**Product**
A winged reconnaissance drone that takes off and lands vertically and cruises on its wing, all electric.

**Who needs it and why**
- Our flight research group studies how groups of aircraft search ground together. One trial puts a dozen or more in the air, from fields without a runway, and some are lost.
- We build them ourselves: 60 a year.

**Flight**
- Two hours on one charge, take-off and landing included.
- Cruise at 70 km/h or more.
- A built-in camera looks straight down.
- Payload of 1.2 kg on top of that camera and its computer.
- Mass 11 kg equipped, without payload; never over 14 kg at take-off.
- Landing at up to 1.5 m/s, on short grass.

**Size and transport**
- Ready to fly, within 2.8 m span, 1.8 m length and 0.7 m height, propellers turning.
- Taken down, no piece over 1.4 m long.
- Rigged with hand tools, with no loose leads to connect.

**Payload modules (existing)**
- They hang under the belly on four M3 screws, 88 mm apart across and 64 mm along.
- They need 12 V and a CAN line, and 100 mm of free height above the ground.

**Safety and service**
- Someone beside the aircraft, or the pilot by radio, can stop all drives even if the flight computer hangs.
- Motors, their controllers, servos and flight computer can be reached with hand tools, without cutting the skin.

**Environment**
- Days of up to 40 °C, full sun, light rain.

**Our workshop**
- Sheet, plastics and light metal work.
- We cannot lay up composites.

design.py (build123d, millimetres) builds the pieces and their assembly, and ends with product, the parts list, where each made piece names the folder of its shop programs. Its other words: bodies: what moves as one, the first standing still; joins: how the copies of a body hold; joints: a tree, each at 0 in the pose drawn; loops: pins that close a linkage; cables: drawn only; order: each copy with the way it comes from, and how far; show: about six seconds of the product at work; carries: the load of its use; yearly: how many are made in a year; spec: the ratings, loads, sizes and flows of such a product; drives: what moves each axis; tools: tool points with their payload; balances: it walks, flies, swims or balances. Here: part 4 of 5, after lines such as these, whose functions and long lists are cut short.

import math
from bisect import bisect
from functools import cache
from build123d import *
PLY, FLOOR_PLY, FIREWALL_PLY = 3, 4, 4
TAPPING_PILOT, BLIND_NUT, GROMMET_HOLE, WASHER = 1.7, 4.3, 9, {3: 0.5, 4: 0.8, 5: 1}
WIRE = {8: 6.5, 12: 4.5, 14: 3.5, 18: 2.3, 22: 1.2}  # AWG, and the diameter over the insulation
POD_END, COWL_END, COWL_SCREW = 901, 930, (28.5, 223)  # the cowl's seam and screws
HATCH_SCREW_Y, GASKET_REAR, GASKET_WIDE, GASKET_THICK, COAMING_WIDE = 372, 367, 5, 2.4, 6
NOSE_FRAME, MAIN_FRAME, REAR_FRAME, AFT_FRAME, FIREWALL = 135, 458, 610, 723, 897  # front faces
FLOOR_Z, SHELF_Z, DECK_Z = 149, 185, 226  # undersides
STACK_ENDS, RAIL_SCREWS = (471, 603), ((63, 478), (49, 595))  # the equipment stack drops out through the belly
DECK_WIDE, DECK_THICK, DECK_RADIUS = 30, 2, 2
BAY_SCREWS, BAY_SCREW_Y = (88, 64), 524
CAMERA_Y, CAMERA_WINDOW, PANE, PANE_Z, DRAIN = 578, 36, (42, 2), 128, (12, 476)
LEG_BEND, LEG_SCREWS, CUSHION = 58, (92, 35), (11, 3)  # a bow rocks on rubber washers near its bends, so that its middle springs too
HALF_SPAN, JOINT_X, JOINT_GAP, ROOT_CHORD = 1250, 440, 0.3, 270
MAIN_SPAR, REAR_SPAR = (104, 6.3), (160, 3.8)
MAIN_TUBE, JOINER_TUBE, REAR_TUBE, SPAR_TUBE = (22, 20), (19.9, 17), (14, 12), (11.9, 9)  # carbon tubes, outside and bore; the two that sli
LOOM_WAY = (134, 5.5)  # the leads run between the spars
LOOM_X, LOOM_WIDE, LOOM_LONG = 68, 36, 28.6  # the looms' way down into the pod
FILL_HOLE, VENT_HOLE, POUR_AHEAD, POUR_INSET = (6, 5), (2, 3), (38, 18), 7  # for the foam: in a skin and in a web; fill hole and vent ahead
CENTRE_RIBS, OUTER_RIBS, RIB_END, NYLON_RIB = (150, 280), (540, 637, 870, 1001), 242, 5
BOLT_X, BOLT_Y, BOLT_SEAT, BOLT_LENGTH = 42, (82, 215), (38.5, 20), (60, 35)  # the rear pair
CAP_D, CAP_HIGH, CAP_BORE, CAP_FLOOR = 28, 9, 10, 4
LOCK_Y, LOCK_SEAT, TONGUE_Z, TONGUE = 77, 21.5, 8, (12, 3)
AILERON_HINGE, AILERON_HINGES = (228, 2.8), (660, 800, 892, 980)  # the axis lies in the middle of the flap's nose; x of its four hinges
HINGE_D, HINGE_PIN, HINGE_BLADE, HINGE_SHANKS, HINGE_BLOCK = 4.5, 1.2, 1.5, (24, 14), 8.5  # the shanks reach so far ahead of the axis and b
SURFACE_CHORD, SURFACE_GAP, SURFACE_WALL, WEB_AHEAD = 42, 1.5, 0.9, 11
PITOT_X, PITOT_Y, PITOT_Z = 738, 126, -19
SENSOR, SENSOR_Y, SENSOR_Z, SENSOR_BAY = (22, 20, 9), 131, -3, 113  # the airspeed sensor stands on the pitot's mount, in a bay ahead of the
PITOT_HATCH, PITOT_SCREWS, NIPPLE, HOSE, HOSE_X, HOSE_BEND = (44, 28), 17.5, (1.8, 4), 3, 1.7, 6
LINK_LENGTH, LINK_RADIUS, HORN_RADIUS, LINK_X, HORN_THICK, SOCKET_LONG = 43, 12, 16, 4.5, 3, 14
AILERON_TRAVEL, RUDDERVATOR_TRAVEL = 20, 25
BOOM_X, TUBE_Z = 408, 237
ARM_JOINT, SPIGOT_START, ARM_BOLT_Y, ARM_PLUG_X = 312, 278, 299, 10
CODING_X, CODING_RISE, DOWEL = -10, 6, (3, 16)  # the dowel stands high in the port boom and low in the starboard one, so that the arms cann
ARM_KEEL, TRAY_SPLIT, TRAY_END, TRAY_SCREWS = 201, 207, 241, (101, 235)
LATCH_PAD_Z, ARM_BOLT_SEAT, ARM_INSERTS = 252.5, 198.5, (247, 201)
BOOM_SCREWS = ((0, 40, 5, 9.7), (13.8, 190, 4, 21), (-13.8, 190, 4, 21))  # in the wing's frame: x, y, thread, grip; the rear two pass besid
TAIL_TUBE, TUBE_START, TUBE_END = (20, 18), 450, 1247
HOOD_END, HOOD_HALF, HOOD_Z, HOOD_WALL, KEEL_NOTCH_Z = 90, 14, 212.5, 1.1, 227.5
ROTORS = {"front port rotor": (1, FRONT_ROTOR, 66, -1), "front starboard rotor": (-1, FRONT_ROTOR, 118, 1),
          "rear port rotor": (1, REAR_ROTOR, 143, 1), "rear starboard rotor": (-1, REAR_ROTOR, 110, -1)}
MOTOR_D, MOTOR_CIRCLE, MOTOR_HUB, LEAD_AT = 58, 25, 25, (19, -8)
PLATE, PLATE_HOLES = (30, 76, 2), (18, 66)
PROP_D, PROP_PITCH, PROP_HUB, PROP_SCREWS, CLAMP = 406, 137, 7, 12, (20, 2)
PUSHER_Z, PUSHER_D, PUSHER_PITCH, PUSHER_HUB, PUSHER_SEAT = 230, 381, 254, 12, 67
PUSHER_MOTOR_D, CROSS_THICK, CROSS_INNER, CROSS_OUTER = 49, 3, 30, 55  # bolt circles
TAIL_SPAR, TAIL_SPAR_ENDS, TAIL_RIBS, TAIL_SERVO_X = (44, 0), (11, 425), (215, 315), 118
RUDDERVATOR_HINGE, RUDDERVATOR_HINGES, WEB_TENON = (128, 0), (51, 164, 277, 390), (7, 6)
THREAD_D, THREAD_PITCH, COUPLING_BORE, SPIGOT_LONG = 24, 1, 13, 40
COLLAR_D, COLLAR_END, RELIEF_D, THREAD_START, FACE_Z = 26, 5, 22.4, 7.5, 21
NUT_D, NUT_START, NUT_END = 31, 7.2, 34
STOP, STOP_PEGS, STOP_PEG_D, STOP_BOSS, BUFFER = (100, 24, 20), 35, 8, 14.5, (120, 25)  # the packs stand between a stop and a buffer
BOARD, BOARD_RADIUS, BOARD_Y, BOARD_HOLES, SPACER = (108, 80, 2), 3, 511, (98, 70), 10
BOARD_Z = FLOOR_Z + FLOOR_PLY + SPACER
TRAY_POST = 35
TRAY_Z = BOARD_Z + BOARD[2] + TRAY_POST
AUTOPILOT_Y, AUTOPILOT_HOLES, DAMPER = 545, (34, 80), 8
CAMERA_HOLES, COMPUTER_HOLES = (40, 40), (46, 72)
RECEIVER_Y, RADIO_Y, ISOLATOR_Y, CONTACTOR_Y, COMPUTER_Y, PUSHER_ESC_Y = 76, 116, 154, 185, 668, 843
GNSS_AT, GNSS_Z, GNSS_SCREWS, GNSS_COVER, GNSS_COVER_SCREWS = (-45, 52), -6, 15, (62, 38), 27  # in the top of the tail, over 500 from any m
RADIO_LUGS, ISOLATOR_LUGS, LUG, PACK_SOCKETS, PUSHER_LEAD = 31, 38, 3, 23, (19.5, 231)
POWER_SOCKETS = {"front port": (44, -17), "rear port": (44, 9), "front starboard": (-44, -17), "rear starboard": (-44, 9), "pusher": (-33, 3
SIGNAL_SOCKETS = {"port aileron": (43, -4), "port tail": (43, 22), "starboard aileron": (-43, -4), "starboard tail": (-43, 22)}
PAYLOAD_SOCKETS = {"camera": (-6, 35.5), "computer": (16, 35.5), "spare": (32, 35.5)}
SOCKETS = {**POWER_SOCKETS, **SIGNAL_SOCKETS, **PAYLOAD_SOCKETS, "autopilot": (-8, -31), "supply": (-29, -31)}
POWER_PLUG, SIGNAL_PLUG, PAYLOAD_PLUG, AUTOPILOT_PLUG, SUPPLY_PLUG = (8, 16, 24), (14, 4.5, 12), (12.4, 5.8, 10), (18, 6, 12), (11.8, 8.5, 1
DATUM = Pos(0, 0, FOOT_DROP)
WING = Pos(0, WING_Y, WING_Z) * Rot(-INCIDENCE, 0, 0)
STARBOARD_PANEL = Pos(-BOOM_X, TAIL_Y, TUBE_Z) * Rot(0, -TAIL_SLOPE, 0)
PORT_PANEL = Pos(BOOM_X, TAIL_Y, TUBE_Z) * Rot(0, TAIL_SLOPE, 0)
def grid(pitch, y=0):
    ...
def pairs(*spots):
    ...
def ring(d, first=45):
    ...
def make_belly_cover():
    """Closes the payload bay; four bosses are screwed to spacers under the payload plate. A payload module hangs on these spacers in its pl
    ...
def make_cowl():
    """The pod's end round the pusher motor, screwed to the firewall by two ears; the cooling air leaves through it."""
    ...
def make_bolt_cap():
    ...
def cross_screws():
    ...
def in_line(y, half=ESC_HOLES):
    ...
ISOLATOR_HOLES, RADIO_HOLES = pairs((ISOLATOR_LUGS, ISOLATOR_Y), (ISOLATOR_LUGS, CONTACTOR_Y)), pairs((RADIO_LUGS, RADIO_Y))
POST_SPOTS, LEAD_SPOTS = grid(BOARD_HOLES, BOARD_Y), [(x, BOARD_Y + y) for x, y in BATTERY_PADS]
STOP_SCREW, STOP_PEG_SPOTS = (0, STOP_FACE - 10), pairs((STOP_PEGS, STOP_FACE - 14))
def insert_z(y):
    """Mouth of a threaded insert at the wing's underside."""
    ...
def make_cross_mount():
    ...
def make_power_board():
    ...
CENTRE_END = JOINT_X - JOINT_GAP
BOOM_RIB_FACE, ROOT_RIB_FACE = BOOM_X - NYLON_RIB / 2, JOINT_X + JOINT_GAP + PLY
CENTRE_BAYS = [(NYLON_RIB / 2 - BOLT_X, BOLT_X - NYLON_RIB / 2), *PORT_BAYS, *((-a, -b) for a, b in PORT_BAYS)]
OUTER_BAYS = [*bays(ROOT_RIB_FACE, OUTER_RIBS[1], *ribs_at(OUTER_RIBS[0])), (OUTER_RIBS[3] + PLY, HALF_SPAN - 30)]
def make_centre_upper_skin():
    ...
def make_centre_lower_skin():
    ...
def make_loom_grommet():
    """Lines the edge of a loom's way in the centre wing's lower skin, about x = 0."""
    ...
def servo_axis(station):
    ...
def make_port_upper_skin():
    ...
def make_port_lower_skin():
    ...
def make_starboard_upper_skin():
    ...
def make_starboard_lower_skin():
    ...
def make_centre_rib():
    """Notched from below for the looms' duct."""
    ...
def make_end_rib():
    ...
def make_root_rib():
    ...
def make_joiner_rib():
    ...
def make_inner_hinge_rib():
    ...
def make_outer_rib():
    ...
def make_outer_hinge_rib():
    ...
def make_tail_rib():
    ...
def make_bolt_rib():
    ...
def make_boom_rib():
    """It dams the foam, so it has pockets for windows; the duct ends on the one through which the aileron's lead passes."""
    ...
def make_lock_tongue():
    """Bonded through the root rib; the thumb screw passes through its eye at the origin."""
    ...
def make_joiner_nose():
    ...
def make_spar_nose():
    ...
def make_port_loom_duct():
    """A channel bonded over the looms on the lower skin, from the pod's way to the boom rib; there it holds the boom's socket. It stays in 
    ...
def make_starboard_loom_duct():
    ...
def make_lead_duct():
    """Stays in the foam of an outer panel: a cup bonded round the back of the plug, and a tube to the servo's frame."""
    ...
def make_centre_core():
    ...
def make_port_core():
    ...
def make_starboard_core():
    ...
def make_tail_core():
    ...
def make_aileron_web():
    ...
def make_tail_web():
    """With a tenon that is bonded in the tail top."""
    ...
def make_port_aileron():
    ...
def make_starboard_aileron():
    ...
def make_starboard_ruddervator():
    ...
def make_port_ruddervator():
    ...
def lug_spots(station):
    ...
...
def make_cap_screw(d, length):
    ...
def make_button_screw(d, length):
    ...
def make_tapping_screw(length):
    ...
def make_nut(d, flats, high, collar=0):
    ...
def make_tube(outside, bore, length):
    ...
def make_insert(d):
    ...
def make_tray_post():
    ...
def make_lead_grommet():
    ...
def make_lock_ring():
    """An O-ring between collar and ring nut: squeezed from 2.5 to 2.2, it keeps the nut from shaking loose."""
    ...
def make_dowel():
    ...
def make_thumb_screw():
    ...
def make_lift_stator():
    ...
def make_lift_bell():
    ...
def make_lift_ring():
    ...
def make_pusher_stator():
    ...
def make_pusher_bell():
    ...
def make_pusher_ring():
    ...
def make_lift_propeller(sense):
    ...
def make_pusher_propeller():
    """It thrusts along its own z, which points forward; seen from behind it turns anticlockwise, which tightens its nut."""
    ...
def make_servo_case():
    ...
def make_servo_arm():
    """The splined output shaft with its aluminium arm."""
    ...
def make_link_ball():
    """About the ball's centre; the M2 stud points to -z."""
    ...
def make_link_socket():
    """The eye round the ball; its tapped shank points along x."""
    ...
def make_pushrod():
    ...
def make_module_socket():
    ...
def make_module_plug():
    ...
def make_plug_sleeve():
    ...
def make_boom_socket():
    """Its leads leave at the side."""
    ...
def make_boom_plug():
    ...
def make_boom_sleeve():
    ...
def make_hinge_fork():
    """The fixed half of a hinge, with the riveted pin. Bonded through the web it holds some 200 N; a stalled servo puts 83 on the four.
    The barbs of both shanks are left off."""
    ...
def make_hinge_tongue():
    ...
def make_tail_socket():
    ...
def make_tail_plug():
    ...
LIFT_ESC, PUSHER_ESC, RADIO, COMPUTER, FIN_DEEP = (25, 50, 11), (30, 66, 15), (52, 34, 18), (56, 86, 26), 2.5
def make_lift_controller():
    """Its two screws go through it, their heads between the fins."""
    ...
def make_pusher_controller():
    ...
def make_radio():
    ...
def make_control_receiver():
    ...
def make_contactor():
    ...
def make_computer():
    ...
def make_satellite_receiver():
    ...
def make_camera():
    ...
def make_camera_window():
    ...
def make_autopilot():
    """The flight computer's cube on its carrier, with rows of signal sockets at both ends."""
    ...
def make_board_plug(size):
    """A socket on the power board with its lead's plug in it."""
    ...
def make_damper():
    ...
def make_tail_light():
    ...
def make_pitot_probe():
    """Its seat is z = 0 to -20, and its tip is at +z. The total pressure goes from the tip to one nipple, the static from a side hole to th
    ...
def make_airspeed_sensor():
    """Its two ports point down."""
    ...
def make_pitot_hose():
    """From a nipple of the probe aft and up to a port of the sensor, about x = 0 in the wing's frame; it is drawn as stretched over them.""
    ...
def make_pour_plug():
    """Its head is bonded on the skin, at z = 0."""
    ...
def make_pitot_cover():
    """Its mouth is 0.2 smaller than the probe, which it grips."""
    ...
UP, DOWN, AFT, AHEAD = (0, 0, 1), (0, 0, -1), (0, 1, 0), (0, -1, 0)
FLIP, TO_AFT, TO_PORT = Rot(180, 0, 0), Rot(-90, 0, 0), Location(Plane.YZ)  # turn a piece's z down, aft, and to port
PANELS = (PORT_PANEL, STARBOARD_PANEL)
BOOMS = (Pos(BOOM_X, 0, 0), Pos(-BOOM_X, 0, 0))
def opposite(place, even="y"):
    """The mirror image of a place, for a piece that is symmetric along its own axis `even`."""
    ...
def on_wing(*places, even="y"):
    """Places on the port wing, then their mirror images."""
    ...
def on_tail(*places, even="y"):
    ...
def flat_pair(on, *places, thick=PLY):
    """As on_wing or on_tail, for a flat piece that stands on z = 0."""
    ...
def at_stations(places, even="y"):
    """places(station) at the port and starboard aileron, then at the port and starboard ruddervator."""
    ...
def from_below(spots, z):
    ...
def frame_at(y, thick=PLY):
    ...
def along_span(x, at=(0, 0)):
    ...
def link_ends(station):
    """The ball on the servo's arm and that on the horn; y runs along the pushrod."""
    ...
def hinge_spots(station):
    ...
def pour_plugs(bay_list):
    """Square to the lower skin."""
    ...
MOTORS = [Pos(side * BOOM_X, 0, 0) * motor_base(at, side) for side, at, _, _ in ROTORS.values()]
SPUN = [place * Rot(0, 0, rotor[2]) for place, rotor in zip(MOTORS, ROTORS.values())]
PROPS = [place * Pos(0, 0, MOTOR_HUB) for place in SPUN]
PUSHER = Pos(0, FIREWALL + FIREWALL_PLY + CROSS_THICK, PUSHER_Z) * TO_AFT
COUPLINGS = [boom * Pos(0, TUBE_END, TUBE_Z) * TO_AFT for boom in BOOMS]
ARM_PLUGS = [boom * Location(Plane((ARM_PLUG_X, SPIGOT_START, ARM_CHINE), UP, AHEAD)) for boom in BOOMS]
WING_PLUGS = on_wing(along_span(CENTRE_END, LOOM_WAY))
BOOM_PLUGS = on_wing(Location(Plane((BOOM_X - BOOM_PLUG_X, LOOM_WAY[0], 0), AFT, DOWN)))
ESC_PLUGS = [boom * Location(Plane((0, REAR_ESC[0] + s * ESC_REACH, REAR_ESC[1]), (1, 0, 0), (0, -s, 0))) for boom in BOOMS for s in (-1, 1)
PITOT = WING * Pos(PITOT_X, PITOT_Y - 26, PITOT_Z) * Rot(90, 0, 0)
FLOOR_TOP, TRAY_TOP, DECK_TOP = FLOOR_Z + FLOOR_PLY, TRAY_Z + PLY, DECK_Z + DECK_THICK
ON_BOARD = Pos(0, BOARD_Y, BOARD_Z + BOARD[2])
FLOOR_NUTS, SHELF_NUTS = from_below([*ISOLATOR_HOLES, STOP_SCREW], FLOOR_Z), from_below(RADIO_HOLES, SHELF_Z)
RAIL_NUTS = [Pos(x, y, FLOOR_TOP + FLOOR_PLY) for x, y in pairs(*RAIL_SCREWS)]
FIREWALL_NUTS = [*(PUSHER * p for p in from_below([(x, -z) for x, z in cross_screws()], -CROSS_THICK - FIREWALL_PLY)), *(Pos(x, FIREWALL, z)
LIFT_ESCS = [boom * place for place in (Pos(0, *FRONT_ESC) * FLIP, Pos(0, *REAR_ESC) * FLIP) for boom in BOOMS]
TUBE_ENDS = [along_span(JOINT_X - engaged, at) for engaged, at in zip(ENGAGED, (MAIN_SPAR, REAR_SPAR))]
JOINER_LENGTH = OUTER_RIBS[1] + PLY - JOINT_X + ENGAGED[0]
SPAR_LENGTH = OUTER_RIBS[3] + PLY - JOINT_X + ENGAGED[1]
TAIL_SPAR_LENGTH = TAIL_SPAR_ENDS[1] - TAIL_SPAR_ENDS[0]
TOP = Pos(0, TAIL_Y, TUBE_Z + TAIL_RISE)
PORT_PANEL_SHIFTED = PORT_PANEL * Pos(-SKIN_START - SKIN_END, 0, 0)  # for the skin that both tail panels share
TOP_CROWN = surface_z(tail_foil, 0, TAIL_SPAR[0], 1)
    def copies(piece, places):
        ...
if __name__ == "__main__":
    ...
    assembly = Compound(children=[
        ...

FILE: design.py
        DATUM * Pos(0, CONTACTOR_Y, FLOOR_TOP) * make_contactor(),  # Contactor-1
        DATUM * Pos(0, BOARD_Y, BOARD_Z) * make_power_board(),  # Power board-1
        *copies(make_nut(3, 5.5, SPACER), [Pos(x, y, FLOOR_TOP) for x, y in POST_SPOTS]),  # Board spacer
        *copies(make_tray_post(), [Pos(x, y, TRAY_Z - TRAY_POST) for x, y in POST_SPOTS]),  # Tray post
        *copies(make_button_screw(3, 8), [Pos(x, y, TRAY_TOP) for x, y in POST_SPOTS]),  # Post screw
        *copies(make_lead_grommet(), [Pos(x, y, TRAY_Z) for x, y in LEAD_SPOTS]),  # Lead grommet
        *copies(make_board_plug(POWER_PLUG), [ON_BOARD * Pos(*spot) * Rot(0, 0, 90 * (name == "pusher")) for name, spot in POWER_SOCKETS.items()]),  # Power plug
        *copies(make_board_plug(SIGNAL_PLUG), [ON_BOARD * Pos(*spot) for spot in SIGNAL_SOCKETS.values()]),  # Signal plug
        *copies(make_board_plug(PAYLOAD_PLUG), [ON_BOARD * Pos(*spot) for spot in PAYLOAD_SOCKETS.values()]),  # Payload plug
        DATUM * ON_BOARD * Pos(*SOCKETS["autopilot"]) * make_board_plug(AUTOPILOT_PLUG),  # Autopilot plug-1
        DATUM * ON_BOARD * Pos(*SOCKETS["supply"]) * make_board_plug(SUPPLY_PLUG),  # Supply plug-1
        DATUM * Pos(0, CAMERA_Y, FLOOR_TOP) * make_camera(),  # Camera-1
        *copies(make_button_screw(3, 8), from_below(POST_SPOTS + grid(CAMERA_HOLES, CAMERA_Y), FLOOR_Z)),  # Payload screw
        *copies(make_tube(7, 3.2, WASHER[3]), from_below(pairs(*RAIL_SCREWS), FLOOR_Z)),  # Rail washer
        *copies(make_button_screw(3, 10), from_below(pairs(*RAIL_SCREWS), FLOOR_Z - WASHER[3])),  # Rail screw
        *copies(make_nut(3, 5.5, SPACER), from_below(grid(BAY_SCREWS, BAY_SCREW_Y), FLOOR_Z)),  # Bay spacer
        *copies(make_button_screw(3, 8), [Pos(x, y, FLOOR_TOP) for x, y in grid(BAY_SCREWS, BAY_SCREW_Y)]),  # Spacer screw
        DATUM * make_belly_cover(),  # Belly cover-1
        DATUM * Pos(0, CAMERA_Y, PANE_Z) * make_camera_window(),  # Camera window-1
        *copies(make_button_screw(3, 8), from_below(grid(BAY_SCREWS, BAY_SCREW_Y), FLOOR_Z - SPACER - FLOOR_PLY)),  # Bay screw
        DATUM * Pos(0, AUTOPILOT_Y, TRAY_TOP + DAMPER) * make_autopilot(),  # Autopilot-1
        *copies(make_damper(), [Pos(x, y, TRAY_TOP) for x, y in grid(AUTOPILOT_HOLES, AUTOPILOT_Y)]),  # Damper
        *copies(make_button_screw(3, 6), from_below(grid(AUTOPILOT_HOLES, AUTOPILOT_Y), TRAY_Z)),  # Damper screw
        DATUM * Pos(0, RADIO_Y, SHELF_Z + PLY) * make_radio(),  # Data radio-1
        DATUM * Pos(0, RECEIVER_Y, SHELF_Z + PLY) * make_control_receiver(),  # Control receiver-1
        *copies(make_button_screw(3, 8), [Pos(x, y, z + LUG) for spots, z in ((ISOLATOR_HOLES, FLOOR_TOP), (RADIO_HOLES, SHELF_Z + PLY)) for x, y in spots]),  # Lug screw
        DATUM * Pos(0, COMPUTER_Y, TRAY_TOP) * make_computer(),  # Image computer-1
        DATUM * Pos(0, PUSHER_ESC_Y, DECK_TOP) * make_pusher_controller(),  # Pusher controller-1
        *copies(make_button_screw(3, 8), from_below(grid(COMPUTER_HOLES, COMPUTER_Y), TRAY_Z) + from_below(in_line(PUSHER_ESC_Y), DECK_Z)),  # Deck screw

        DATUM * frame_at(FIREWALL + FIREWALL_PLY, CROSS_THICK) * Pos(0, PUSHER_Z, 0) * make_cross_mount(),  # Cross mount-1
        DATUM * PUSHER * make_pusher_stator(),  # Pusher stator-1
        DATUM * PUSHER * make_pusher_bell(),  # Pusher bell-1
        DATUM * PUSHER * make_pusher_ring(),  # Pusher magnet ring-1
        *copies(make_cap_screw(4, 10), [PUSHER * p for p in from_below(ring(CROSS_INNER)[2:], -CROSS_THICK)]),  # Pusher screw
        *copies(make_cap_screw(4, 12), [PUSHER * p for p in from_below(ring(CROSS_INNER)[:2], -CROSS_THICK - DECK_THICK)]),  # Long pusher screw
        *copies(make_cap_screw(3, 10), [PUSHER * Pos(x, -z, 0) for x, z in cross_screws()]),  # Firewall screw
        DATUM * make_cowl(),  # Motor cowl-1
        *copies(make_button_screw(3, 8), [Pos(x, POD_END + LUG, z) * TO_AFT for x, z in pairs(COWL_SCREW)]),  # Cowl screw
        DATUM * PUSHER * Pos(0, 0, PUSHER_SEAT + PUSHER_HUB) * FLIP * Rot(0, 0, 90) * make_pusher_propeller(),  # Pusher propeller-1
        DATUM * PUSHER * Pos(0, 0, PUSHER_SEAT + PUSHER_HUB) * make_tube(16, 8.4, 1.6),  # Pusher washer-1
        DATUM * PUSHER * Pos(0, 0, PUSHER_SEAT + PUSHER_HUB + 1.6) * make_nut(8, 13, 6.8, 2.4),  # Pusher nut-1

        DATUM * WING * make_centre_upper_skin(),  # Centre upper skin-1
        DATUM * WING * make_centre_lower_skin(),  # Centre lower skin-1
        DATUM * WING * make_centre_core(),  # Centre core-1
        DATUM * WING * along_span(-CENTRE_END, MAIN_SPAR) * make_tube(*MAIN_TUBE, 2 * CENTRE_END),  # Main spar-1
        DATUM * WING * along_span(-CENTRE_END, REAR_SPAR) * make_tube(*REAR_TUBE, 2 * CENTRE_END),  # Rear spar-1
        *copies(make_bolt_rib(), [WING * Pos(s * BOLT_X, 0, 0) for s in (1, -1)]),  # Bolt rib
        *copies(make_centre_rib(), flat_pair(on_wing, *map(along_span, CENTRE_RIBS))),  # Centre rib
        *copies(make_boom_rib(), [WING * boom for boom in BOOMS]),  # Boom rib
        *copies(make_end_rib(), flat_pair(on_wing, along_span(CENTRE_END - PLY))),  # End rib
        *copies(make_insert(5), [WING * boom * Pos(x, y, insert_z(y) + 1.3) * FLIP for boom in BOOMS for x, y, _, _ in BOOM_SCREWS[:1]]),  # Boom insert
        *copies(make_insert(4), [WING * boom * Pos(x, y, insert_z(y) + 1.3) * FLIP for boom in BOOMS for x, y, _, _ in BOOM_SCREWS[1:]]),  # Rear boom insert
        *copies(make_insert(3), on_wing(Pos(BOOM_X, LOCK_Y, TONGUE_Z - 7) * FLIP)),  # Lock insert
        *copies(make_thumb_screw(), [*on_wing(Pos(BOOM_X, LOCK_Y, LOCK_SEAT)), Pos(*STOP_SCREW, FLOOR_TOP + STOP_BOSS)]),  # Thumb screw
        *copies(make_bolt_cap(), on_wing(Pos(BOLT_X, BOLT_Y[0], BOLT_SEAT[0] - CAP_FLOOR))),  # Wing bolt cap
        *copies(make_cap_screw(5, BOLT_LENGTH[0]), on_wing(Pos(BOLT_X, BOLT_Y[0], BOLT_SEAT[0]))),  # Front wing bolt
        *copies(make_cap_screw(5, BOLT_LENGTH[1]), on_wing(Pos(BOLT_X, BOLT_Y[1], BOLT_SEAT[1]))),  # Rear wing bolt
        *copies(make_tube(10, 5.3, WASHER[5]), on_wing(Pos(BOLT_X, BOLT_Y[1], BOLT_SEAT[1] - WASHER[5]))),  # Bolt washer
        *copies(make_loom_grommet(), [WING * Pos(s * LOOM_X, 0, 0) for s in (1, -1)]),  # Loom grommet
        DATUM * WING * make_port_loom_duct(),  # Port loom duct-1
        DATUM * WING * make_starboard_loom_duct(),  # Starboard loom duct-1
        *copies(make_pour_plug(), [*(WING * spot for spot in pour_plugs(CENTRE_BAYS)), *on_wing(*pour_plugs(OUTER_BAYS))]),  # Pour plug
        *copies(make_module_socket(), WING_PLUGS + ARM_PLUGS + ESC_PLUGS),  # Module socket
        *copies(make_module_plug(), WING_PLUGS + ARM_PLUGS + ESC_PLUGS),  # Module plug
        *copies(make_plug_sleeve(), ARM_PLUGS),  # Plug sleeve
        *copies(make_boom_socket(), BOOM_PLUGS),  # Boom socket
        *copies(make_boom_plug(), BOOM_PLUGS),  # Boom plug
        *copies(make_boom_sleeve(), BOOM_PLUGS),  # Boom plug sleeve

        DATUM * WING * make_port_upper_skin(),  # Port upper skin-1
        DATUM * WING * make_port_lower_skin(),  # Port lower skin-1
        DATUM * WING * make_starboard_upper_skin(),  # Starboard upper skin-1
        DATUM * WING * make_starboard_lower_skin(),  # Starboard lower skin-1
        DATUM * WING * make_port_core(),  # Port core-1
        DATUM * WING * make_starboard_core(),  # Starboard core-1
        *copies(make_tube(*JOINER_TUBE, JOINER_LENGTH), on_wing(TUBE_ENDS[0])),  # Wing joiner
        *copies(make_tube(*SPAR_TUBE, SPAR_LENGTH), on_wing(TUBE_ENDS[1])),  # Outer spar
        *copies(make_joiner_nose(), on_wing(TUBE_ENDS[0])),  # Joiner nose
        *copies(make_spar_nose(), on_wing(TUBE_ENDS[1])),  # Spar nose
        *copies(make_root_rib(), flat_pair(on_wing, along_span(JOINT_X + JOINT_GAP))),  # Root rib
        *copies(make_joiner_rib(), flat_pair(on_wing, along_span(OUTER_RIBS[0]))),  # Joiner rib
        *copies(make_inner_hinge_rib(), flat_pair(on_wing, along_span(OUTER_RIBS[1]))),  # Inner hinge rib
        *copies(make_outer_rib(), flat_pair(on_wing, along_span(OUTER_RIBS[2]))),  # Outer rib
        *copies(make_outer_hinge_rib(), flat_pair(on_wing, along_span(OUTER_RIBS[3]))),  # Outer hinge rib
        *copies(make_aileron_web(), flat_pair(on_wing, frame_at(AILERON_HINGE[0] - WEB_AHEAD))),  # Aileron web
        *copies(make_lock_tongue(), on_wing(Pos(BOOM_X, LOCK_Y, TONGUE_Z))),  # Lock tongue
        DATUM * WING * make_port_aileron(),  # Port aileron-1
        DATUM * WING * make_starboard_aileron(),  # Starboard aileron-1
        *copies(make_lead_duct(), on_wing(along_span(ROOT_RIB_FACE, LOOM_WAY))),  # Lead duct
        DATUM * WING * make_port_servo_frame(),  # Port servo frame-1
        DATUM * WING * make_starboard_servo_frame(),  # Starboard servo frame-1
        DATUM * WING * make_port_servo_cover(),  # Port servo cover-1
        DATUM * WING * make_starboard_servo_cover(),  # Starboard servo cover-1
        DATUM * WING * make_pitot_mount(),  # Pitot mount-1
        DATUM * PITOT * make_pitot_probe(),  # Pitot probe-1
        DATUM * PITOT * make_pitot_cover(),  # Pitot cover-1
        *copies(make_pitot_hose(), [WING * Pos(PITOT_X + s * HOSE_X, 0, 0) for s in (1, -1)]),  # Pitot hose
        DATUM * WING * Pos(PITOT_X, SENSOR_Y, SENSOR_Z) * make_airspeed_sensor(),  # Airspeed sensor-1
        *copies(make_tapping_screw(6.5), [WING * Pos(spot) * FLIP for spot in pitot_spots()]),  # Pitot screw

        *copies(make_hinge_fork(), at_stations(hinge_spots, "x")),  # Hinge fork
        *copies(make_hinge_tongue(), at_stations(hinge_spots, "x")),  # Hinge tongue
        *copies(make_servo_case(), at_stations(lambda s: [Pos(servo_axis(s)) * Rot(90 - 90 * s[6], 0, 0)], "z")),  # Servo
        *copies(make_servo_arm(), at_stations(lambda s: [Pos(servo_axis(s))])),  # Servo arm
        *copies(make_tapping_screw(6.5), at_stations(lambda s: from_below(lug_spots(s), servo_axis(s).Z - 0.75))),  # Servo screw
        *copies(make_tapping_screw(6.5), at_stations(lambda s: [Pos(spot) * FLIP for spot in cover_spots(s)])),  # Cover screw
        *copies(make_insert(2), at_stations(lambda s: [link_ends(s)[1] * along_span(HORN_THICK / 2 - LINK_X)])),  # Horn insert
        *copies(make_link_ball(), at_stations(lambda s: [end * TO_PORT for end in link_ends(s)])),  # Link ball
        *copies(make_link_socket(), at_stations(lambda s: [end * TO_PORT * Rot(0, 0, a) for end, a in zip(link_ends(s), (0, 180))])),  # Link socket
        *copies(make_pushrod(), at_stations(lambda s: [link_ends(s)[0] * Pos(0, 9, 0) * Rot(90, 0, 0)])),  # Pushrod
        *copies(make_nut(2, 4, 1.6), at_stations(lambda s: [end * Pos(0, sign * SOCKET_LONG, 0) * Rot(-90 * sign, 0, 0) for end, sign in zip(link_ends(s), (1, -1))])),  # Lock nut

        *copies(make_boom(), BOOMS),  # Boom
        *copies(make_tube(10, 5.3, WASHER[5]), [boom * boom_screw_seats()[0] * FLIP for boom in BOOMS]),  # Boom washer
        *copies(make_tube(9, 4.3, WASHER[4]), [boom * seat * FLIP for boom in BOOMS for seat in boom_screw_seats()[1:]]),  # Rear boom washer
        *copies(make_cap_screw(5, 20), [boom * boom_screw_seats()[0] * Pos(0, 0, -WASHER[5]) * FLIP for boom in BOOMS]),  # Boom screw
        *copies(make_cap_screw(4, 30), [boom * seat * Pos(0, 0, -WASHER[4]) * FLIP for boom in BOOMS for seat in boom_screw_seats()[1:]]),  # Rear boom screw
        *copies(make_dowel(), [boom * Pos(x, SPIGOT_START - DOWEL[1] / 2, z) * TO_AFT for boom, (x, z) in zip(BOOMS, map(coding_spot, (1, -1)))]),  # Coding dowel
        DATUM * BOOMS[0] * make_port_front_arm(),  # Port front arm-1
        DATUM * BOOMS[1] * make_starboard_front_arm(),  # Starboard front arm-1
        *copies(make_button_screw(4, 12), [boom * Pos(0, ARM_BOLT_Y, 0) * p for boom in BOOMS for p in (Pos(0, 0, LATCH_PAD_Z), Pos(0, 0, ARM_BOLT_SEAT) * FLIP)]),  # Arm screw
        *copies(make_insert(4), [boom * Pos(0, ARM_BOLT_Y, 0) * p for boom in BOOMS for p in (Pos(0, 0, ARM_INSERTS[0]), Pos(0, 0, ARM_INSERTS[1]) * FLIP)]),  # Arm insert
        *copies(make_controller_tray(), BOOMS),  # Controller tray
        *copies(make_insert(3), [boom * p for boom in BOOMS for p in from_below([(0, y) for y in TRAY_SCREWS], TRAY_SPLIT)]),  # Tray insert
        *copies(make_button_screw(3, 12), [boom * p for boom in BOOMS for p in from_below([(0, y) for y in TRAY_SCREWS], ARM_KEEL)]),  # Tray screw
        *copies(make_controller_seat(), BOOMS),  # Controller seat
        *copies(make_controller_cover(), BOOMS),  # Controller cover
        *copies(make_tapping_screw(6.5), [boom * p for boom in BOOMS for p in from_below(hood_screws(), HOOD_Z)]),  # Controller cover screw
        *copies(make_lift_controller(), LIFT_ESCS),  # Lift controller
        *copies(make_insert(3), [esc * Pos(spot) for esc in LIFT_ESCS for spot in in_line(0)]),  # Controller insert
        *copies(make_button_screw(3, 14), [esc * Pos(x, y, LIFT_ESC[2] - FIN_DEEP) for esc in LIFT_ESCS for x, y in in_line(0)]),  # Controller screw
        *copies(make_tube(*TAIL_TUBE, TUBE_END - TUBE_START), [boom * Pos(0, TUBE_START, TUBE_Z) * TO_AFT for boom in BOOMS]),  # Tail tube
        *copies(make_fairing_left(), BOOMS),  # Fairing left half
        *copies(make_fairing_right(), BOOMS),  # Fairing right half
        DATUM * BOOMS[0] * make_port_rear_mount(),  # Port rear mount-1
        DATUM * BOOMS[1] * make_starboard_rear_mount(),  # Starboard rear mount-1
        *copies(make_fairing_bush(), BOOMS),  # Fairing bush

        *copies(make_motor_plate(), [m * Pos(0, 0, -PLATE[2]) for m in MOTORS]),  # Motor plate
        *copies(make_insert(3), [m * Pos(x, y, -PLATE[2]) for m in MOTORS for x, y in grid(PLATE_HOLES)]),  # Plate insert
        *copies(make_button_screw(3, 6), [m * Pos(x, y, 0) for m in MOTORS for x, y in grid(PLATE_HOLES)]),  # Plate screw
        *copies(make_cap_screw(3, 6), [m * p for m in MOTORS for p in from_below(ring(MOTOR_CIRCLE), -PLATE[2])]),  # Motor screw
        *copies(make_lift_stator(), MOTORS),  # Lift stator
        *copies(make_lift_bell(), SPUN),  # Lift bell
        *copies(make_lift_ring(), SPUN),  # Lift magnet ring
        *copies(make_lift_propeller(-1), [PROPS[0], PROPS[3]]),  # Clockwise propeller
        *copies(make_lift_propeller(1), [PROPS[1], PROPS[2]]),  # Anticlockwise propeller
        *copies(make_propeller_clamp(), [p * Pos(0, 0, PROP_HUB) for p in PROPS]),  # Propeller clamp
        *copies(make_button_screw(3, 14), [p * Pos(s * PROP_SCREWS / 2, 0, PROP_HUB + CLAMP[1]) for p in PROPS for s in (1, -1)]),  # Propeller screw

        *copies(make_tail_coupler(), COUPLINGS),  # Tail coupler
        *copies(make_tail_socket(), COUPLINGS),  # Tail socket
        *copies(make_tail_stub(), COUPLINGS),  # Tail stub
        *copies(make_tail_plug(), COUPLINGS),  # Tail plug
        *copies(make_ring_nut(), COUPLINGS),  # Ring nut
        *copies(make_lock_ring(), [c * Pos(0, 0, (COLLAR_END + NUT_START) / 2) for c in COUPLINGS]),  # Lock ring
        DATUM * opposite(STARBOARD_PANEL, even="z") * make_tail_foot(),  # Port tail foot-1
        DATUM * STARBOARD_PANEL * make_tail_foot(),  # Starboard tail foot-1
        DATUM * TOP * make_tail_top(),  # Tail top-1
        DATUM * TOP * Pos(0, TAIL_SPAR[0], TOP_CROWN) * make_tail_light(),  # Tail light-1
        DATUM * TOP * make_receiver_cover(),  # Receiver cover-1
        DATUM * TOP * Pos(*GNSS_AT, GNSS_Z) * make_satellite_receiver(),  # Satellite receiver-1
        *copies(make_button_screw(3, 8), [TOP * p for p in from_below(gnss_spots(GNSS_SCREWS), gnss_seat())]),  # Receiver screw
        *copies(make_tapping_screw(6.5), [TOP * p for p in from_below(gnss_spots(GNSS_COVER_SCREWS), gnss_seat())]),  # Receiver cover screw
        *copies(make_tube(*SPAR_TUBE, TAIL_SPAR_LENGTH), on_tail(along_span(TAIL_SPAR_ENDS[0], TAIL_SPAR))),  # Tail spar
        *copies(make_tail_rib(), flat_pair(on_tail, *map(along_span, TAIL_RIBS))),  # Tail rib
        *copies(make_tail_web(), flat_pair(on_tail, frame_at(RUDDERVATOR_HINGE[0] - WEB_AHEAD))),  # Tail web
        *copies(make_tail_outer_skin(), [PORT_PANEL_SHIFTED, STARBOARD_PANEL]),  # Tail outer skin
        *copies(make_tail_core(), on_tail(Pos(), even="z")),  # Tail core
        DATUM * PORT_PANEL * make_port_tail_inner_skin(),  # Port tail inner skin-1
        DATUM * STARBOARD_PANEL * make_starboard_tail_inner_skin(),  # Starboard tail inner skin-1
        DATUM * PORT_PANEL * make_port_ruddervator(),  # Port ruddervator-1
        DATUM * STARBOARD_PANEL * make_starboard_ruddervator(),  # Starboard ruddervator-1
        DATUM * PORT_PANEL * make_port_tail_frame(),  # Port tail servo frame-1
        DATUM * STARBOARD_PANEL * make_starboard_tail_frame(),  # Starboard tail servo frame-1
        DATUM * PORT_PANEL * make_port_tail_cover(),  # Port tail servo cover-1
        DATUM * STARBOARD_PANEL * make_starboard_tail_cover(),  # Starboard tail servo cover-1
    ])


# ======== The product
GREY, BLUE, NYLON, BLACK = "#aeb6c0 paint", "#3f78cf paint", "#e4e2dc plastic", "#1d1e21 plastic"
DARK_METAL, CARBON = "#34363b anodised aluminium", "#2b2c30 plastic"  # the tubes are bare carbon laminate
SIDES = ("Port", "Starboard")


def ids(name, count, batch=0):
    """Names of the batch-th run of count copies."""
    return [f"{name}-{batch * count + k + 1}" for k in range(count)]


def one(name, k=0):
    return f"{name}-{k + 1}"


def xyz(place):
    return [round(v, 3) for v in (DATUM * place).position]


def way(place, direction):
    return [round(v, 5) for v in (place * Pos(direction)).position - place.position]


def made(material, finish, *names, **more):
    return {name: {"folder": name.lower().replace(" ", "_"), "material": material, "finish": finish, **more} for name in names}


def standard(size, *names):
    return {name: {"bought": size} for name in names}


def unit(name, finish, material, grams, threads=(), **more):
    return {"bought": name, "finish": finish, "material": material, "grams": grams, **({"threads": list(threads)} if threads else {}), **more}


def thread(d, start, end, male=False, pitch=None):
    return {"male": male, "d": d, "pitch": pitch or {2: 0.4, 3: 0.5, 4: 0.7, 6: 1, 8: 1.25, 12: 0.75}[d], "from": list(start), "to": list(end)}


def tapped(spots, d=3, z0=0, z1=6.5):
    return [thread(d, (x, y, z0), (x, y, z1)) for x, y in spots]


def carbon_tube(size, length):
    grams = math.pi / 4 * (size[0] ** 2 - size[1] ** 2) * length * 1.55e-3
    ground = ", ground to size outside" if size in (JOINER_TUBE, SPAR_TUBE) else ""
    return unit(f"carbon fibre tube {size[0]} x {size[1]}{ground}, {round(length)} long", CARBON, "carbon fibre", round(grams))


def pour_foam(grams):
    return unit("two-part polyurethane resin that rises to a rigid foam of 35 g/l", "#e6dcae plastic", "polyurethane resin", grams)

# Each motor is one unit, listed as stator, bell and magnet ring; its bearings and its shaft's clip are not drawn
LIFT_MOTOR = "brushless outrunner motor 5110, 260 rpm/V, 44.4 V 1400 W, two ball bearings"
PUSHER_MOTOR = "brushless outrunner motor 4130, 230 rpm/V, 44.4 V 2000 W, two ball bearings"
WING_SERVO = "thin wing servo 30 x 35 x 10, 7.4 V, 1 N m, steel gears 300:1"
BALL_LINK = "ball link M2 with steel ball stud"
HINGE = f"pinned hinge for control surfaces, barbed nylon shanks of {HINGE_D} with a riveted stainless pin"
BOOM_CONNECTOR = "keyed blind-mating connector, four poles of 40 A and ten of 3 A"
pieces = {
    **made("ABS", GREY, "Pod port half", "Pod starboard half", "Centre upper skin", "Centre lower skin", "Port upper skin", "Port lower skin", "Starboard upper skin", "Starboard lower skin",
           "Fairing left half", "Fairing right half", "Port tail inner skin", "Starboard tail inner skin"),
    **made("ABS", BLUE, "Tail outer skin"),
    **made("PA12", GREY, "Hatch", "Belly cover", "Motor cowl", "Wing saddle", "Front leg mount", "Rear leg mount", "Port aileron", "Starboard aileron", "Port servo cover", "Starboard servo cover", "Boom", "Controller tray",
           "Port front arm", "Starboard front arm", "Port rear mount", "Starboard rear mount", "Tail top", "Starboard ruddervator", "Port tail servo cover", "Starboard tail servo cover",
           "Controller seat", "Controller cover", "Receiver cover", "Aerial plate", "Switch plate"),
    **made("PA12", BLUE, "Port tail foot", folder="tail_foot"), **made("PA12", GREY, "Starboard tail foot", folder="tail_foot"),
    **made("PA12", BLUE, "Port ruddervator"),
    **made("PA12", "black paint", "Pitot mount"),
    **made("PA12", NYLON, "Port coaming", "Starboard coaming", "Front wing bearer", "Rear wing bearer", "Aerial base", "Inlet frame", "Bolt rib", "Boom rib", "Port servo frame", "Starboard servo frame",
           "Port tail servo frame", "Starboard tail servo frame", "Fairing bush", "Crown strip", "Battery stop", "Joiner nose", "Spar nose",
           "Port loom duct", "Starboard loom duct", "Lead duct"),
    **made("plywood", "plywood", "Nose frame", "Main frame", "Rear frame", "Aft frame", "Firewall", "Battery floor", "Payload plate", "Bay rail", "Avionics tray", "Radio shelf", "Computer tray",
           "Centre rib", "End rib", "Root rib", "Joiner rib", "Inner hinge rib", "Outer rib", "Outer hinge rib", "Aileron web", "Tail rib", "Tail web"),
    **made("aluminium 7075-T6", GREY, "Front legs", "Rear legs"),
    **made("aluminium 5052-H32", "aluminium", "Aft deck"),
    **made("aluminium 6061-T6", "aluminium", "Cross mount", "Motor plate", "Propeller clamp", "Lock tongue", "Tail stub"),
    **made("aluminium 6061-T6", "#7c828c anodised aluminium", "Wing bolt cap"),
    **made("aluminium 6061-T6", "aluminium", "Tail coupler", threads=[thread(THREAD_D, (0, 0, FACE_Z), (0, 0, THREAD_START), True, THREAD_PITCH)]),
    **made("aluminium 6061-T6", DARK_METAL, "Ring nut", threads=[thread(THREAD_D, (0, 0, NUT_START), (0, 0, FACE_Z), False, THREAD_PITCH)]),
    **made("FR4", "green", "Power board"),
    # Machine screws go in with medium thread lock; those of hatch, belly cover, arms and wing have a nylon locking patch, and the M5 get only 0.8 N m
    **standard("ISO7380 M3x6", "Damper screw", "Plate screw"),
    **standard("ISO7380 M3x8", "Hatch screw", "Cowl screw", "Payload screw", "Post screw", "Lug screw", "Spacer screw", "Bay screw", "Deck screw", "Ear screw", "Receiver screw", "Fitting screw"),
    **standard("ISO7380 M3x10", "Rail screw"), **standard("ISO7380 M3x12", "Tray screw"), **standard("ISO7380 M3x14", "Propeller screw", "Controller screw"),
    **standard("ISO7380 M4x12", "Arm screw"), **standard("ISO7380 M4x16", "Leg screw"), **standard("ISO4762 M4x12", "Long pusher screw"), **standard("ISO4762 M4x30", "Rear boom screw"),
    **standard("ISO4762 M3x6", "Motor screw"), **standard("ISO4762 M3x10", "Firewall screw"), **standard("ISO4762 M4x10", "Pusher screw"), **standard("ISO4762 M5x20", "Boom screw"),
    **standard(f"ISO4762 M5x{BOLT_LENGTH[0]}", "Front wing bolt"), **standard(f"ISO4762 M5x{BOLT_LENGTH[1]}", "Rear wing bolt"),
    **standard("TAPPING 2.2x6.5", "Servo screw", "Cover screw", "Receiver cover screw", "Controller cover screw", "Pitot screw"),
    **standard("ISO7040 M8", "Pusher nut"), **standard("ISO4035 M6", "Aerial nut"), **standard("ORING 22x2.5", "Lock ring"),
    **standard("ISO7089 M3", "Rail washer"), **standard("ISO7089 M4", "Rear boom washer"), **standard("ISO7089 M5", "Bolt washer", "Boom washer"), **standard("ISO7089 M8", "Pusher washer"),
    **standard("INSERT M2x6", "Horn insert"), **standard("INSERT M3x5", "Hatch insert", "Lock insert", "Tray insert", "Plate insert", "Ear insert", "Controller insert", "Fitting insert"),
    **standard("INSERT M4x8", "Leg insert", "Arm insert", "Rear boom insert"), **standard("INSERT M5x8", "Bearer insert", "Boom insert"),
    **standard(f"ISO2338 {DOWEL[0]}x{DOWEL[1]}", "Coding dowel"), **standard("ISO4032 M2", "Lock nut"), **standard(f"ROD M2x{LINK_LENGTH - 18}", "Pushrod"),
    "Main spar": carbon_tube(MAIN_TUBE, 2 * CENTRE_END), "Rear spar": carbon_tube(REAR_TUBE, 2 * CENTRE_END),
    "Wing joiner": carbon_tube(JOINER_TUBE, JOINER_LENGTH), "Outer spar": carbon_tube(SPAR_TUBE, SPAR_LENGTH),
    "Tail tube": carbon_tube(TAIL_TUBE, TUBE_END - TUBE_START), "Tail spar": carbon_tube(SPAR_TUBE, TAIL_SPAR_LENGTH),
    "Centre core": pour_foam(137), "Port core": pour_foam(60), "Starboard core": pour_foam(60), "Tail core": pour_foam(17),
    "Pour plug": unit(f"blanking plug with a thin head, for a {FILL_HOLE[0]} hole", GREY, "ABS", 0.05),
    "Hinge fork": unit(HINGE, "white plastic", "PA6", 0.5), "Hinge tongue": unit(HINGE, "white plastic", "PA6", 0.2),
    "Hatch gasket": unit(f"self-adhesive closed-cell foam tape {GASKET_WIDE} x {GASKET_THICK}", "black foam", "foam", 2),
    "Battery buffer": unit("self-adhesive expanded polypropylene strip 25 x 23, 60 g/l", "black foam", "foam", 4),
    "Leg cushion": unit(f"self-adhesive rubber washer 4.2 x {CUSHION[0]} x {CUSHION[1]}, 80 Shore A", "black rubber", "rubber EPDM", 0.4),
    "Plug sleeve": unit("rubber sleeve for the floating mount of the six-pole plug", "black rubber", "rubber EPDM", 0.6),
    "Boom plug sleeve": unit("rubber sleeve for the floating mount of the fourteen-pole plug", "black rubber", "rubber EPDM", 0.7),
    "Camera window": unit(f"clear acrylic disc {PANE[0]} x {PANE[1]}", "clear", "acrylic", 3),
    "Battery pad": unit("self-adhesive non-slip cellular rubber strip 20 x 3", "black rubber", "rubber CR", 4),
    "Loom grommet": unit("self-adhesive rubber edge strip for 1 mm sheet", "black rubber", "rubber EPDM", 1),
    "Lead grommet": unit(f"rubber grommet for a {GROMMET_HOLE} hole in 3 mm, bore {WIRE[8]}", "black rubber", "rubber EPDM", 0.4),
    "Blind nut": unit("pronged blind nut M3, flange 10", "zinc steel", "mild steel S235", 0.6, tapped([(0, 0)], z0=-PLY, z1=1)),
    "Tray post": unit(f"hexagon spacer M3 x {TRAY_POST}, male and female", "aluminium", "aluminium 6061-T6", 2.5, [thread(3, (0, 0, 0), (0, 0, -6), True), *tapped([(0, 0)], 3, TRAY_POST, TRAY_POST - 8)]),
    "Thumb screw": unit("knurled thumb screw DIN 464 M3x20 with locking patch", "blackened steel", "stainless steel 303", 4, [thread(3, (0, 0, 0), (0, 0, -20), True)]),
    **{name: unit(f"hexagon spacer M3 x {SPACER}, tapped through", "brass", "brass C360", 1.5, tapped([(0, 0)], z1=SPACER)) for name in ("Board spacer", "Bay spacer")},
    "Damper": unit("vibration damper 8 x 8, M3 male and female", "#4a6fa5 rubber", "silicone", 1.5, [thread(3, (0, 0, 0), (0, 0, 4.5)), thread(3, (0, 0, DAMPER), (0, 0, DAMPER + 5), True)]),
    "Lift stator": unit(LIFT_MOTOR, "copper", "copper", 105, tapped(ring(MOTOR_CIRCLE), z1=5.5)),
    "Lift bell": unit(LIFT_MOTOR, "aluminium", "aluminium 7075-T6", 32, tapped([(s * PROP_SCREWS / 2, 0) for s in (1, -1)], 3, MOTOR_HUB, MOTOR_HUB - 6.5)),
    "Lift magnet ring": unit(LIFT_MOTOR, "blackened steel", "steel C45", 43),
    "Pusher stator": unit(PUSHER_MOTOR, "copper", "copper", 240, tapped(ring(CROSS_INNER), 4, 0, 8.5)),
    "Pusher bell": unit(PUSHER_MOTOR, "aluminium", "aluminium 7075-T6", 55, [thread(8, (0, 0, PUSHER_SEAT + 26), (0, 0, PUSHER_SEAT + 8), True)]),
    "Pusher magnet ring": unit(PUSHER_MOTOR, "blackened steel", "steel C45", 100),
    "Clockwise propeller": unit("carbon propeller 16 x 5.4 inch, clockwise", "#4b4e55 plastic", "carbon fibre", 25),
    "Anticlockwise propeller": unit("carbon propeller 16 x 5.4 inch, anticlockwise", "#4b4e55 plastic", "carbon fibre", 25),
    "Pusher propeller": unit("pusher propeller 15 x 10 inch, left-handed", "#b4b6ba plastic", "PA6-GF30", 45),
    "Lift controller": unit("brushless motor controller 60 A, 12 cells, potted, with current limit and opto-isolated input", DARK_METAL, "aluminium 6061-T6", 48),
    "Pusher controller": unit("brushless motor controller 115 A, 12 cells, with opto-isolated input", DARK_METAL, "aluminium 6061-T6", 90, tapped(in_line(0))),
    "Servo": unit(WING_SERVO, "#9c1f24 anodised aluminium", "aluminium 6061-T6", 25),
    "Servo arm": unit(WING_SERVO, "aluminium", "aluminium 6061-T6", 3, [thread(2, (HORN_THICK / 2, 0, -LINK_RADIUS), (-HORN_THICK / 2, 0, -LINK_RADIUS))]),
    "Link ball": unit(BALL_LINK, "blackened steel", "alloy steel 42CrMo4", 0.4, [thread(2, (0, 0, HORN_THICK / 2 - LINK_X), (0, 0, -HORN_THICK / 2 - LINK_X), True)]),
    "Link socket": unit(BALL_LINK, BLACK, "PA6", 0.3, [thread(2, (SOCKET_LONG, 0, 0), (SOCKET_LONG - 8, 0, 0))]),
    "Module socket": unit("six-pole keyed connector socket, 35 A", "#2f7d4a plastic", "PA6-GF30", 3),
    "Module plug": unit("six-pole keyed connector plug, 35 A", "#2f7d4a plastic", "PA6-GF30", 3),
    "Boom socket": unit(f"right-angle socket of a {BOOM_CONNECTOR}", BLACK, "PA6-GF30", 7),
    "Boom plug": unit(f"plug of a {BOOM_CONNECTOR}", BLACK, "PA6-GF30", 6),
    "Power plug": unit("XT60 board socket with plug, 60 A", "#e0b416 plastic", "PA6", 7),
    "Signal plug": unit("six-pole keyed board socket with plug, 2 mm pitch, 2 A", "white plastic", "PA6", 1),
    "Payload plug": unit("four-pole keyed board socket with plug, 2.5 mm pitch, 3 A", "white plastic", "PA6", 1),
    "Supply plug": unit("three-pole keyed board socket with plug, 3.96 mm pitch, 10 A", "white plastic", "PA6", 2),
    "Autopilot plug": unit("sixteen-pole keyed board socket with plug, 2 mm pitch, 3 A", "white plastic", "PA6", 2),
    "Tail socket": unit("round six-pole keyed socket, 5 A", BLACK, "PA6-GF30", 4),
    "Tail plug": unit("round six-pole keyed plug, 5 A", BLACK, "PA6-GF30", 4),
    "Battery": unit("lithium battery pack 6S 22.2 V 25 Ah with protection and thermistor", "#2c3e66 plastic", "PVC", 2400),
    "Battery strap": unit("hook-and-loop battery strap 20 x 650 with buckle", "black fabric", "fabric", 12),
    "Isolator": unit("battery series adapter with anti-spark key switch, 200 A fuse and a tap with a 5 A fuse, 60 V", "#d9b018 plastic", "PA6", 55),
    "Contactor": unit("solid-state contactor 60 V, 200 A, 300 A peak, with pre-charge, Hall current sensor and enable input", DARK_METAL, "aluminium 6061-T6", 70),
    "Control receiver": unit("control and telemetry receiver 868 MHz with built-in aerial and switch output, 5 V 0.5 W", BLACK, "ABS", 10),
    "Arming switch": unit("latching stop button switch 12 mm, sealed, 5 V", "#c0281e plastic", "PA6", 5, [thread(12, (0, 0, 0), (0, 0, -12), True)]),
    "Switch nut": unit("panel nut M12 x 0.75", "brass", "brass C360", 1, tapped([(0, 0)], 12, z1=2)),
    "Autopilot": unit("autopilot on its carrier board with inertial sensors and barometer, 5 V 3 W", BLACK, "ABS", 75, tapped(grid(AUTOPILOT_HOLES))),
    "Satellite receiver": unit("satellite receiver with compass, CAN, 5 V 0.5 W", BLACK, "ABS", 25, tapped(pairs((GNSS_SCREWS, 0)))),
    "Image computer": unit("image computer with heat sink, 12 V 15 W", DARK_METAL, "aluminium 6061-T6", 140, tapped(grid(COMPUTER_HOLES))),
    "Data radio": unit("mesh data radio with heat sink, 12 V 5 W", "aluminium", "aluminium 6061-T6", 55),
    "Camera": unit("block camera with lens, 12 V 3 W", BLACK, "aluminium 6061-T6", 150, tapped(grid(CAMERA_HOLES))),
    "Aerial": unit("screw-on whip aerial 2.4 GHz with its flatted M6 bulkhead socket", BLACK, "TPU", 12, [thread(6, (0, 0, 0), (0, 0, 10), True)]),
    "Tail light": unit("LED strobe lamp 5 V 0.5 W", "white plastic", "PC", 2),
    "Pitot probe": unit("pitot-static probe 6 x 100 with two hose nipples", "aluminium", "aluminium 6061-T6", 5),
    "Pitot hose": unit(f"silicone hose {HOSE} x 1.5", "clear", "silicone", 0.15, tube=HOSE),
    "Airspeed sensor": unit("airspeed sensor module, differential pressure to 2.5 kPa, CAN, 5 V 0.2 W", BLACK, "ABS", 5),
    "Pitot cover": unit("push-on pitot cover", "#e2432a rubber", "silicone", 4),
}

# ---- What moves
# Hatch, outer wings, arms and tail come off as in the order below; they have no joints here
bodies, joints, loops, drives = {"airframe": []}, [], [], []
# A rotor lifts 33 N at 6,900 rpm and 0.7 N m, and 58 N at 9,200 rpm and 1.2 N m: together 1.7 times the 14 kg limit. The pusher gives 56 N standing.
LIFT_PROPELLERS = ("Clockwise propeller-1", "Anticlockwise propeller-1", "Anticlockwise propeller-2", "Clockwise propeller-2")
for k, (name, rotor) in enumerate(ROTORS.items()):
    bodies[name] = [one("Lift bell", k), one("Lift magnet ring", k), LIFT_PROPELLERS[k], one("Propeller clamp", k), *ids("Propeller screw", 2, k)]
    joints.append({"name": name, "type": "hinge", "on": "airframe", "moves": name, "at": xyz(MOTORS[k] * Pos(0, 0, 10)), "axis": way(MOTORS[k], (0, 0, rotor[3]))})
    drives.append({"joint": name, "by": [one("Lift stator", k), one("Lift bell", k)], "rated": 0.7, "peak": 1.4, "speed": 9200 * 6})
bodies["pusher"] = ["Pusher bell-1", "Pusher magnet ring-1", "Pusher propeller-1", "Pusher washer-1", "Pusher nut-1"]
joints.append({"name": "pusher", "type": "hinge", "on": "airframe", "moves": "pusher", "at": xyz(PUSHER * Pos(0, 0, 25)), "axis": list(AFT)})
drives.append({"joint": "pusher", "by": ["Pusher stator-1", "Pusher bell-1"], "rated": 1.2, "peak": 2, "speed": 9000 * 6})

# Each servo moves its surface through arm, pushrod and a longer horn, 4 to 3; the air asks 0.14 N m of a surface at 34 m/s
SURFACES = ("Port aileron", "Starboard aileron", "Port ruddervator", "Starboard ruddervator")
SURFACE_FRAMES = (WING, WING, *PANELS)
AILERON_THROW, RUDDERVATOR_THROW = (math.ceil(math.degrees(math.asin(HORN_RADIUS / LINK_RADIUS * math.sin(math.radians(travel))))) for travel in (AILERON_TRAVEL, RUDDERVATOR_TRAVEL))
FORKS, TONGUES = ([ids(name, len(AILERON_HINGES), k) for k in range(len(SURFACES))] for name in ("Hinge fork", "Hinge tongue"))
for k, surface in enumerate(SURFACES):
    name, travel, axis = surface.lower(), (AILERON_THROW, RUDDERVATOR_THROW)[k // 2], way(SURFACE_FRAMES[k], (1, 0, 0))
    arm_end, horn_end = at_stations(link_ends)[2 * k:2 * k + 2]
    bodies[f"{name} servo"] = [one("Servo arm", k), one("Link ball", 2 * k)]
    bodies[f"{name} pushrod"] = [one("Pushrod", k), *ids("Link socket", 2, k), *ids("Lock nut", 2, k)]
    bodies[name] = [one(surface), one("Horn insert", k), one("Link ball", 2 * k + 1), *TONGUES[k]]
    joints += [{"name": f"{name} servo", "type": "hinge", "on": "airframe", "moves": f"{name} servo", "at": xyz(at_stations(lambda s: [Pos(servo_axis(s)) * Pos(-6, 0, 0)])[k]), "axis": axis, "range": [-travel, travel]},
               {"name": f"{name} pushrod", "type": "hinge", "on": f"{name} servo", "moves": f"{name} pushrod", "at": xyz(arm_end), "axis": axis},
               {"name": name, "type": "hinge", "on": "airframe", "moves": name, "at": xyz(at_stations(lambda s: hinge_spots(s)[1:2])[k]), "axis": axis}]
    loops.append({"between": [f"{name} pushrod", name], "at": xyz(horn_end), "axis": axis})
    drives.append({"joint": f"{name} servo", "by": [one("Servo", k), one("Servo arm", k)], "rated": 0.5, "peak": 1, "speed": 400})
bodies["pitot cover"] = ["Pitot cover-1"]
joints.append({"name": "pitot cover", "type": "slide", "on": "airframe", "moves": "pitot cover", "at": xyz(PITOT * Pos(0, 0, 40)), "axis": way(PITOT, UP), "range": [0, 90], "loose": True})

# ---- What is bonded or pressed
# "press": the knurled inserts are melted in. The blind nuts are drawn in by their prongs as well as bonded
# "glue": epoxy in a jig, with spars, tongues and plugs mated to their other halves; gasket, pads, edge strips and foam stick by themselves
# "tie": the straps close by hook and loop. "solder": only the socket is; its plug, drawn in one with it, pulls out
joins = []


def join(kind, first, *others):
    joins.extend([a, b, kind] for a in ([first] if isinstance(first, str) else first) for b in others)


POD_HALVES = ["Pod port half-1", "Pod starboard half-1"]
join("glue", POD_HALVES[0], POD_HALVES[1])
join("glue", POD_HALVES, *(one(n) for n in ("Nose frame", "Main frame", "Rear frame", "Aft frame", "Firewall", "Front wing bearer", "Rear wing bearer", "Front leg mount", "Rear leg mount", "Aerial base", "Inlet frame", "Crown strip")))
join("glue", "Radio shelf-1", "Nose frame-1", "Control receiver-1")
join("glue", "Belly cover-1", "Camera window-1")
join("glue", "Battery floor-1", "Nose frame-1", "Main frame-1", "Battery buffer-1", *ids("Battery pad", 2))
join("glue", "Main frame-1", *ids("Bay rail", 2), "Front wing bearer-1")
join("glue", "Rear frame-1", *ids("Bay rail", 2), "Rear wing bearer-1")
join("glue", "Aft frame-1", "Rear leg mount-1")
join("glue", "Hatch-1", "Hatch gasket-1")
nut_names = iter(ids("Blind nut", len(FLOOR_NUTS + SHELF_NUTS + RAIL_NUTS + FIREWALL_NUTS)))
floor_nuts, shelf_nuts, rail_nuts, firewall_nuts = ([next(nut_names) for _ in places] for places in (FLOOR_NUTS, SHELF_NUTS, RAIL_NUTS, FIREWALL_NUTS))
join("glue", "Battery floor-1", *floor_nuts)
join("glue", "Radio shelf-1", *shelf_nuts)
join("glue", "Firewall-1", *firewall_nuts)
for k, rail in enumerate(ids("Bay rail", 2)):
    join("glue", rail, *rail_nuts[k::2])
join("glue", "Battery floor-1", "Front leg mount-1")
for half, side in zip(POD_HALVES, SIDES):
    join("glue", f"{side} coaming-1", half)
join("tie", ids("Battery strap", 2), "Battery floor-1", *ids("Battery", 2))
join("solder", "Power board-1", *ids("Power plug", 5), *ids("Signal plug", 4), *ids("Payload plug", 3), "Autopilot plug-1", "Supply plug-1")
join("glue", "Centre upper skin-1", "Centre lower skin-1", "Wing saddle-1")
join("glue", ["Centre upper skin-1", "Centre lower skin-1", "Main spar-1", "Rear spar-1"], *ids("Bolt rib", 2), *ids("Centre rib", 4), *ids("Boom rib", 2), *ids("End rib", 2))
pour_names = iter(ids("Pour plug", len(CENTRE_BAYS) + 2 * len(OUTER_BAYS)))
centre_plugs, *outer_plugs = ([next(pour_names) for _ in bay_list] for bay_list in (CENTRE_BAYS, OUTER_BAYS, OUTER_BAYS))
join("glue", "Centre lower skin-1", *ids("Loom grommet", 2), *centre_plugs)
join("glue", "Centre core-1", "Centre upper skin-1", "Centre lower skin-1", "Main spar-1", "Rear spar-1")
join("glue", "Pitot mount-1", "Pitot probe-1", "Airspeed sensor-1")
join("press", ids("Pitot hose", 2), "Pitot probe-1", "Airspeed sensor-1")
join("glue", "Tail top-1", "Tail light-1")
join("press", "Wing saddle-1", "Hatch insert-1")
join("press", "Aerial base-1", *ids("Fitting insert", 2))
join("press", "Tail top-1", *ids("Fitting insert", 2, 1))
join("press", "Rear wing bearer-1", *ids("Ear insert", 2))
for k, end in enumerate(("Front", "Rear")):
    join("press", f"{end} wing bearer-1", *ids("Bearer insert", 2, k))
    join("press", f"{end} leg mount-1", *ids("Leg insert", 4, k))
    join("glue", f"{end} leg mount-1", *ids("Leg cushion", 4, k))
for k, side in enumerate(SIDES):
    skins, frame = [f"{side} upper skin-1", f"{side} lower skin-1"], f"{side} servo frame-1"
    root, middle, inner, outer, last = (one(n, k) for n in ("Root rib", "Joiner rib", "Inner hinge rib", "Outer rib", "Outer hinge rib"))
    join("glue", *skins)
    join("glue", [*skins, one("Outer spar", k)], root, middle, inner, outer, last, frame)
    join("glue", one("Wing joiner", k), root, middle, inner)
    join("glue", one("Aileron web", k), *skins, inner, outer, last, frame)
    join("glue", root, one("Lock tongue", k), one("Module plug", k))
    join("glue", one("End rib", k), one("Module socket", k))
    join("glue", f"{side} core-1", *skins, one("Wing joiner", k), one("Outer spar", k))
    join("glue", one("Wing joiner", k), one("Joiner nose", k))
    join("glue", one("Outer spar", k), one("Spar nose", k))
    join("glue", skins[1], *outer_plugs[k])
    join("glue", one("Aileron web", k), *FORKS[k])
    join("glue", one("Lead duct", k), root, one("Module plug", k), frame)
    join("glue", f"{side} loom duct-1", "Centre lower skin-1", *ids("Centre rib", 2, k), one("Boom rib", k), one("Boom socket", k))
    join("glue", one("Boom plug sleeve", k), one("Boom", k), one("Boom plug", k))
    join("press", one("Boom rib", k), one("Boom insert", k), *ids("Rear boom insert", 2, k), one("Lock insert", k))

    halves, tube = [one("Fairing left half", k), one("Fairing right half", k)], one("Tail tube", k)
    join("glue", *halves)
    join("glue", [*halves, tube], one("Boom", k), one("Controller seat", k), f"{side} rear mount-1", one("Fairing bush", k))
    join("glue", one("Tail coupler", k), tube, one("Tail socket", k))
    join("glue", one("Boom", k), one("Module socket", 2 + k), one("Coding dowel", k))
    join("press", one("Boom", k), *ids("Arm insert", 2, k))
    join("glue", one("Plug sleeve", k), f"{side} front arm-1", one("Module plug", 2 + k))
    join("glue", one("Controller seat", k), *ids("Module socket", 2, 2 + k))
    join("press", one("Controller seat", k), *ids("Controller insert", 2, 2 + k))
    join("press", f"{side} front arm-1", *ids("Plate insert", 4, k), *ids("Tray insert", 2, k), *ids("Controller insert", 2, k))
    join("press", f"{side} rear mount-1", *ids("Plate insert", 4, 2 + k))

    skins, frame, foot = [one("Tail outer skin", k), f"{side} tail inner skin-1"], f"{side} tail servo frame-1", f"{side} tail foot-1"
    join("glue", *skins)
    join("glue", [*skins, one("Tail spar", k), one("Tail web", k)], foot, frame, *ids("Tail rib", 2, k), "Tail top-1")
    join("glue", one("Tail web", k), *skins)
    join("glue", one("Tail stub", k), foot, one("Tail plug", k))
    join("glue", one("Tail core", k), *skins, one("Tail spar", k))
    join("glue", one("Tail web", k), *FORKS[2 + k])
    join("glue", foot, frame)
for k, surface in enumerate(SURFACES):
    join("press", one(surface), one("Horn insert", k))
    join("glue", one(surface), *TONGUES[k])


# ---- Order of assembly
def put(names, source=UP, travel=40, **more):
    return {"put": [names] if isinstance(names, str) else list(names), "from": list(source), "travel": travel, **more}


def group(name, first, *steps):
    return {"group": name, "steps": [{"put": [first] if isinstance(first, str) else first}, *steps]}


def motor_steps(k):
    """A lift motor goes on its plate, and the plate on its seat."""
    motor = [one(n, k) for n in ("Lift stator", "Lift bell", "Lift magnet ring")]
    up, down = way(MOTORS[k], UP), way(MOTORS[k], DOWN)
    return [put(ids("Plate insert", 4, k), up, 20), group(f"motor {k + 1}", one("Motor plate", k), put(motor, up), put(ids("Motor screw", 4, k), down, 15)),
            put(f"@motor {k + 1}", up), put(ids("Plate screw", 4, k), up, 30)]
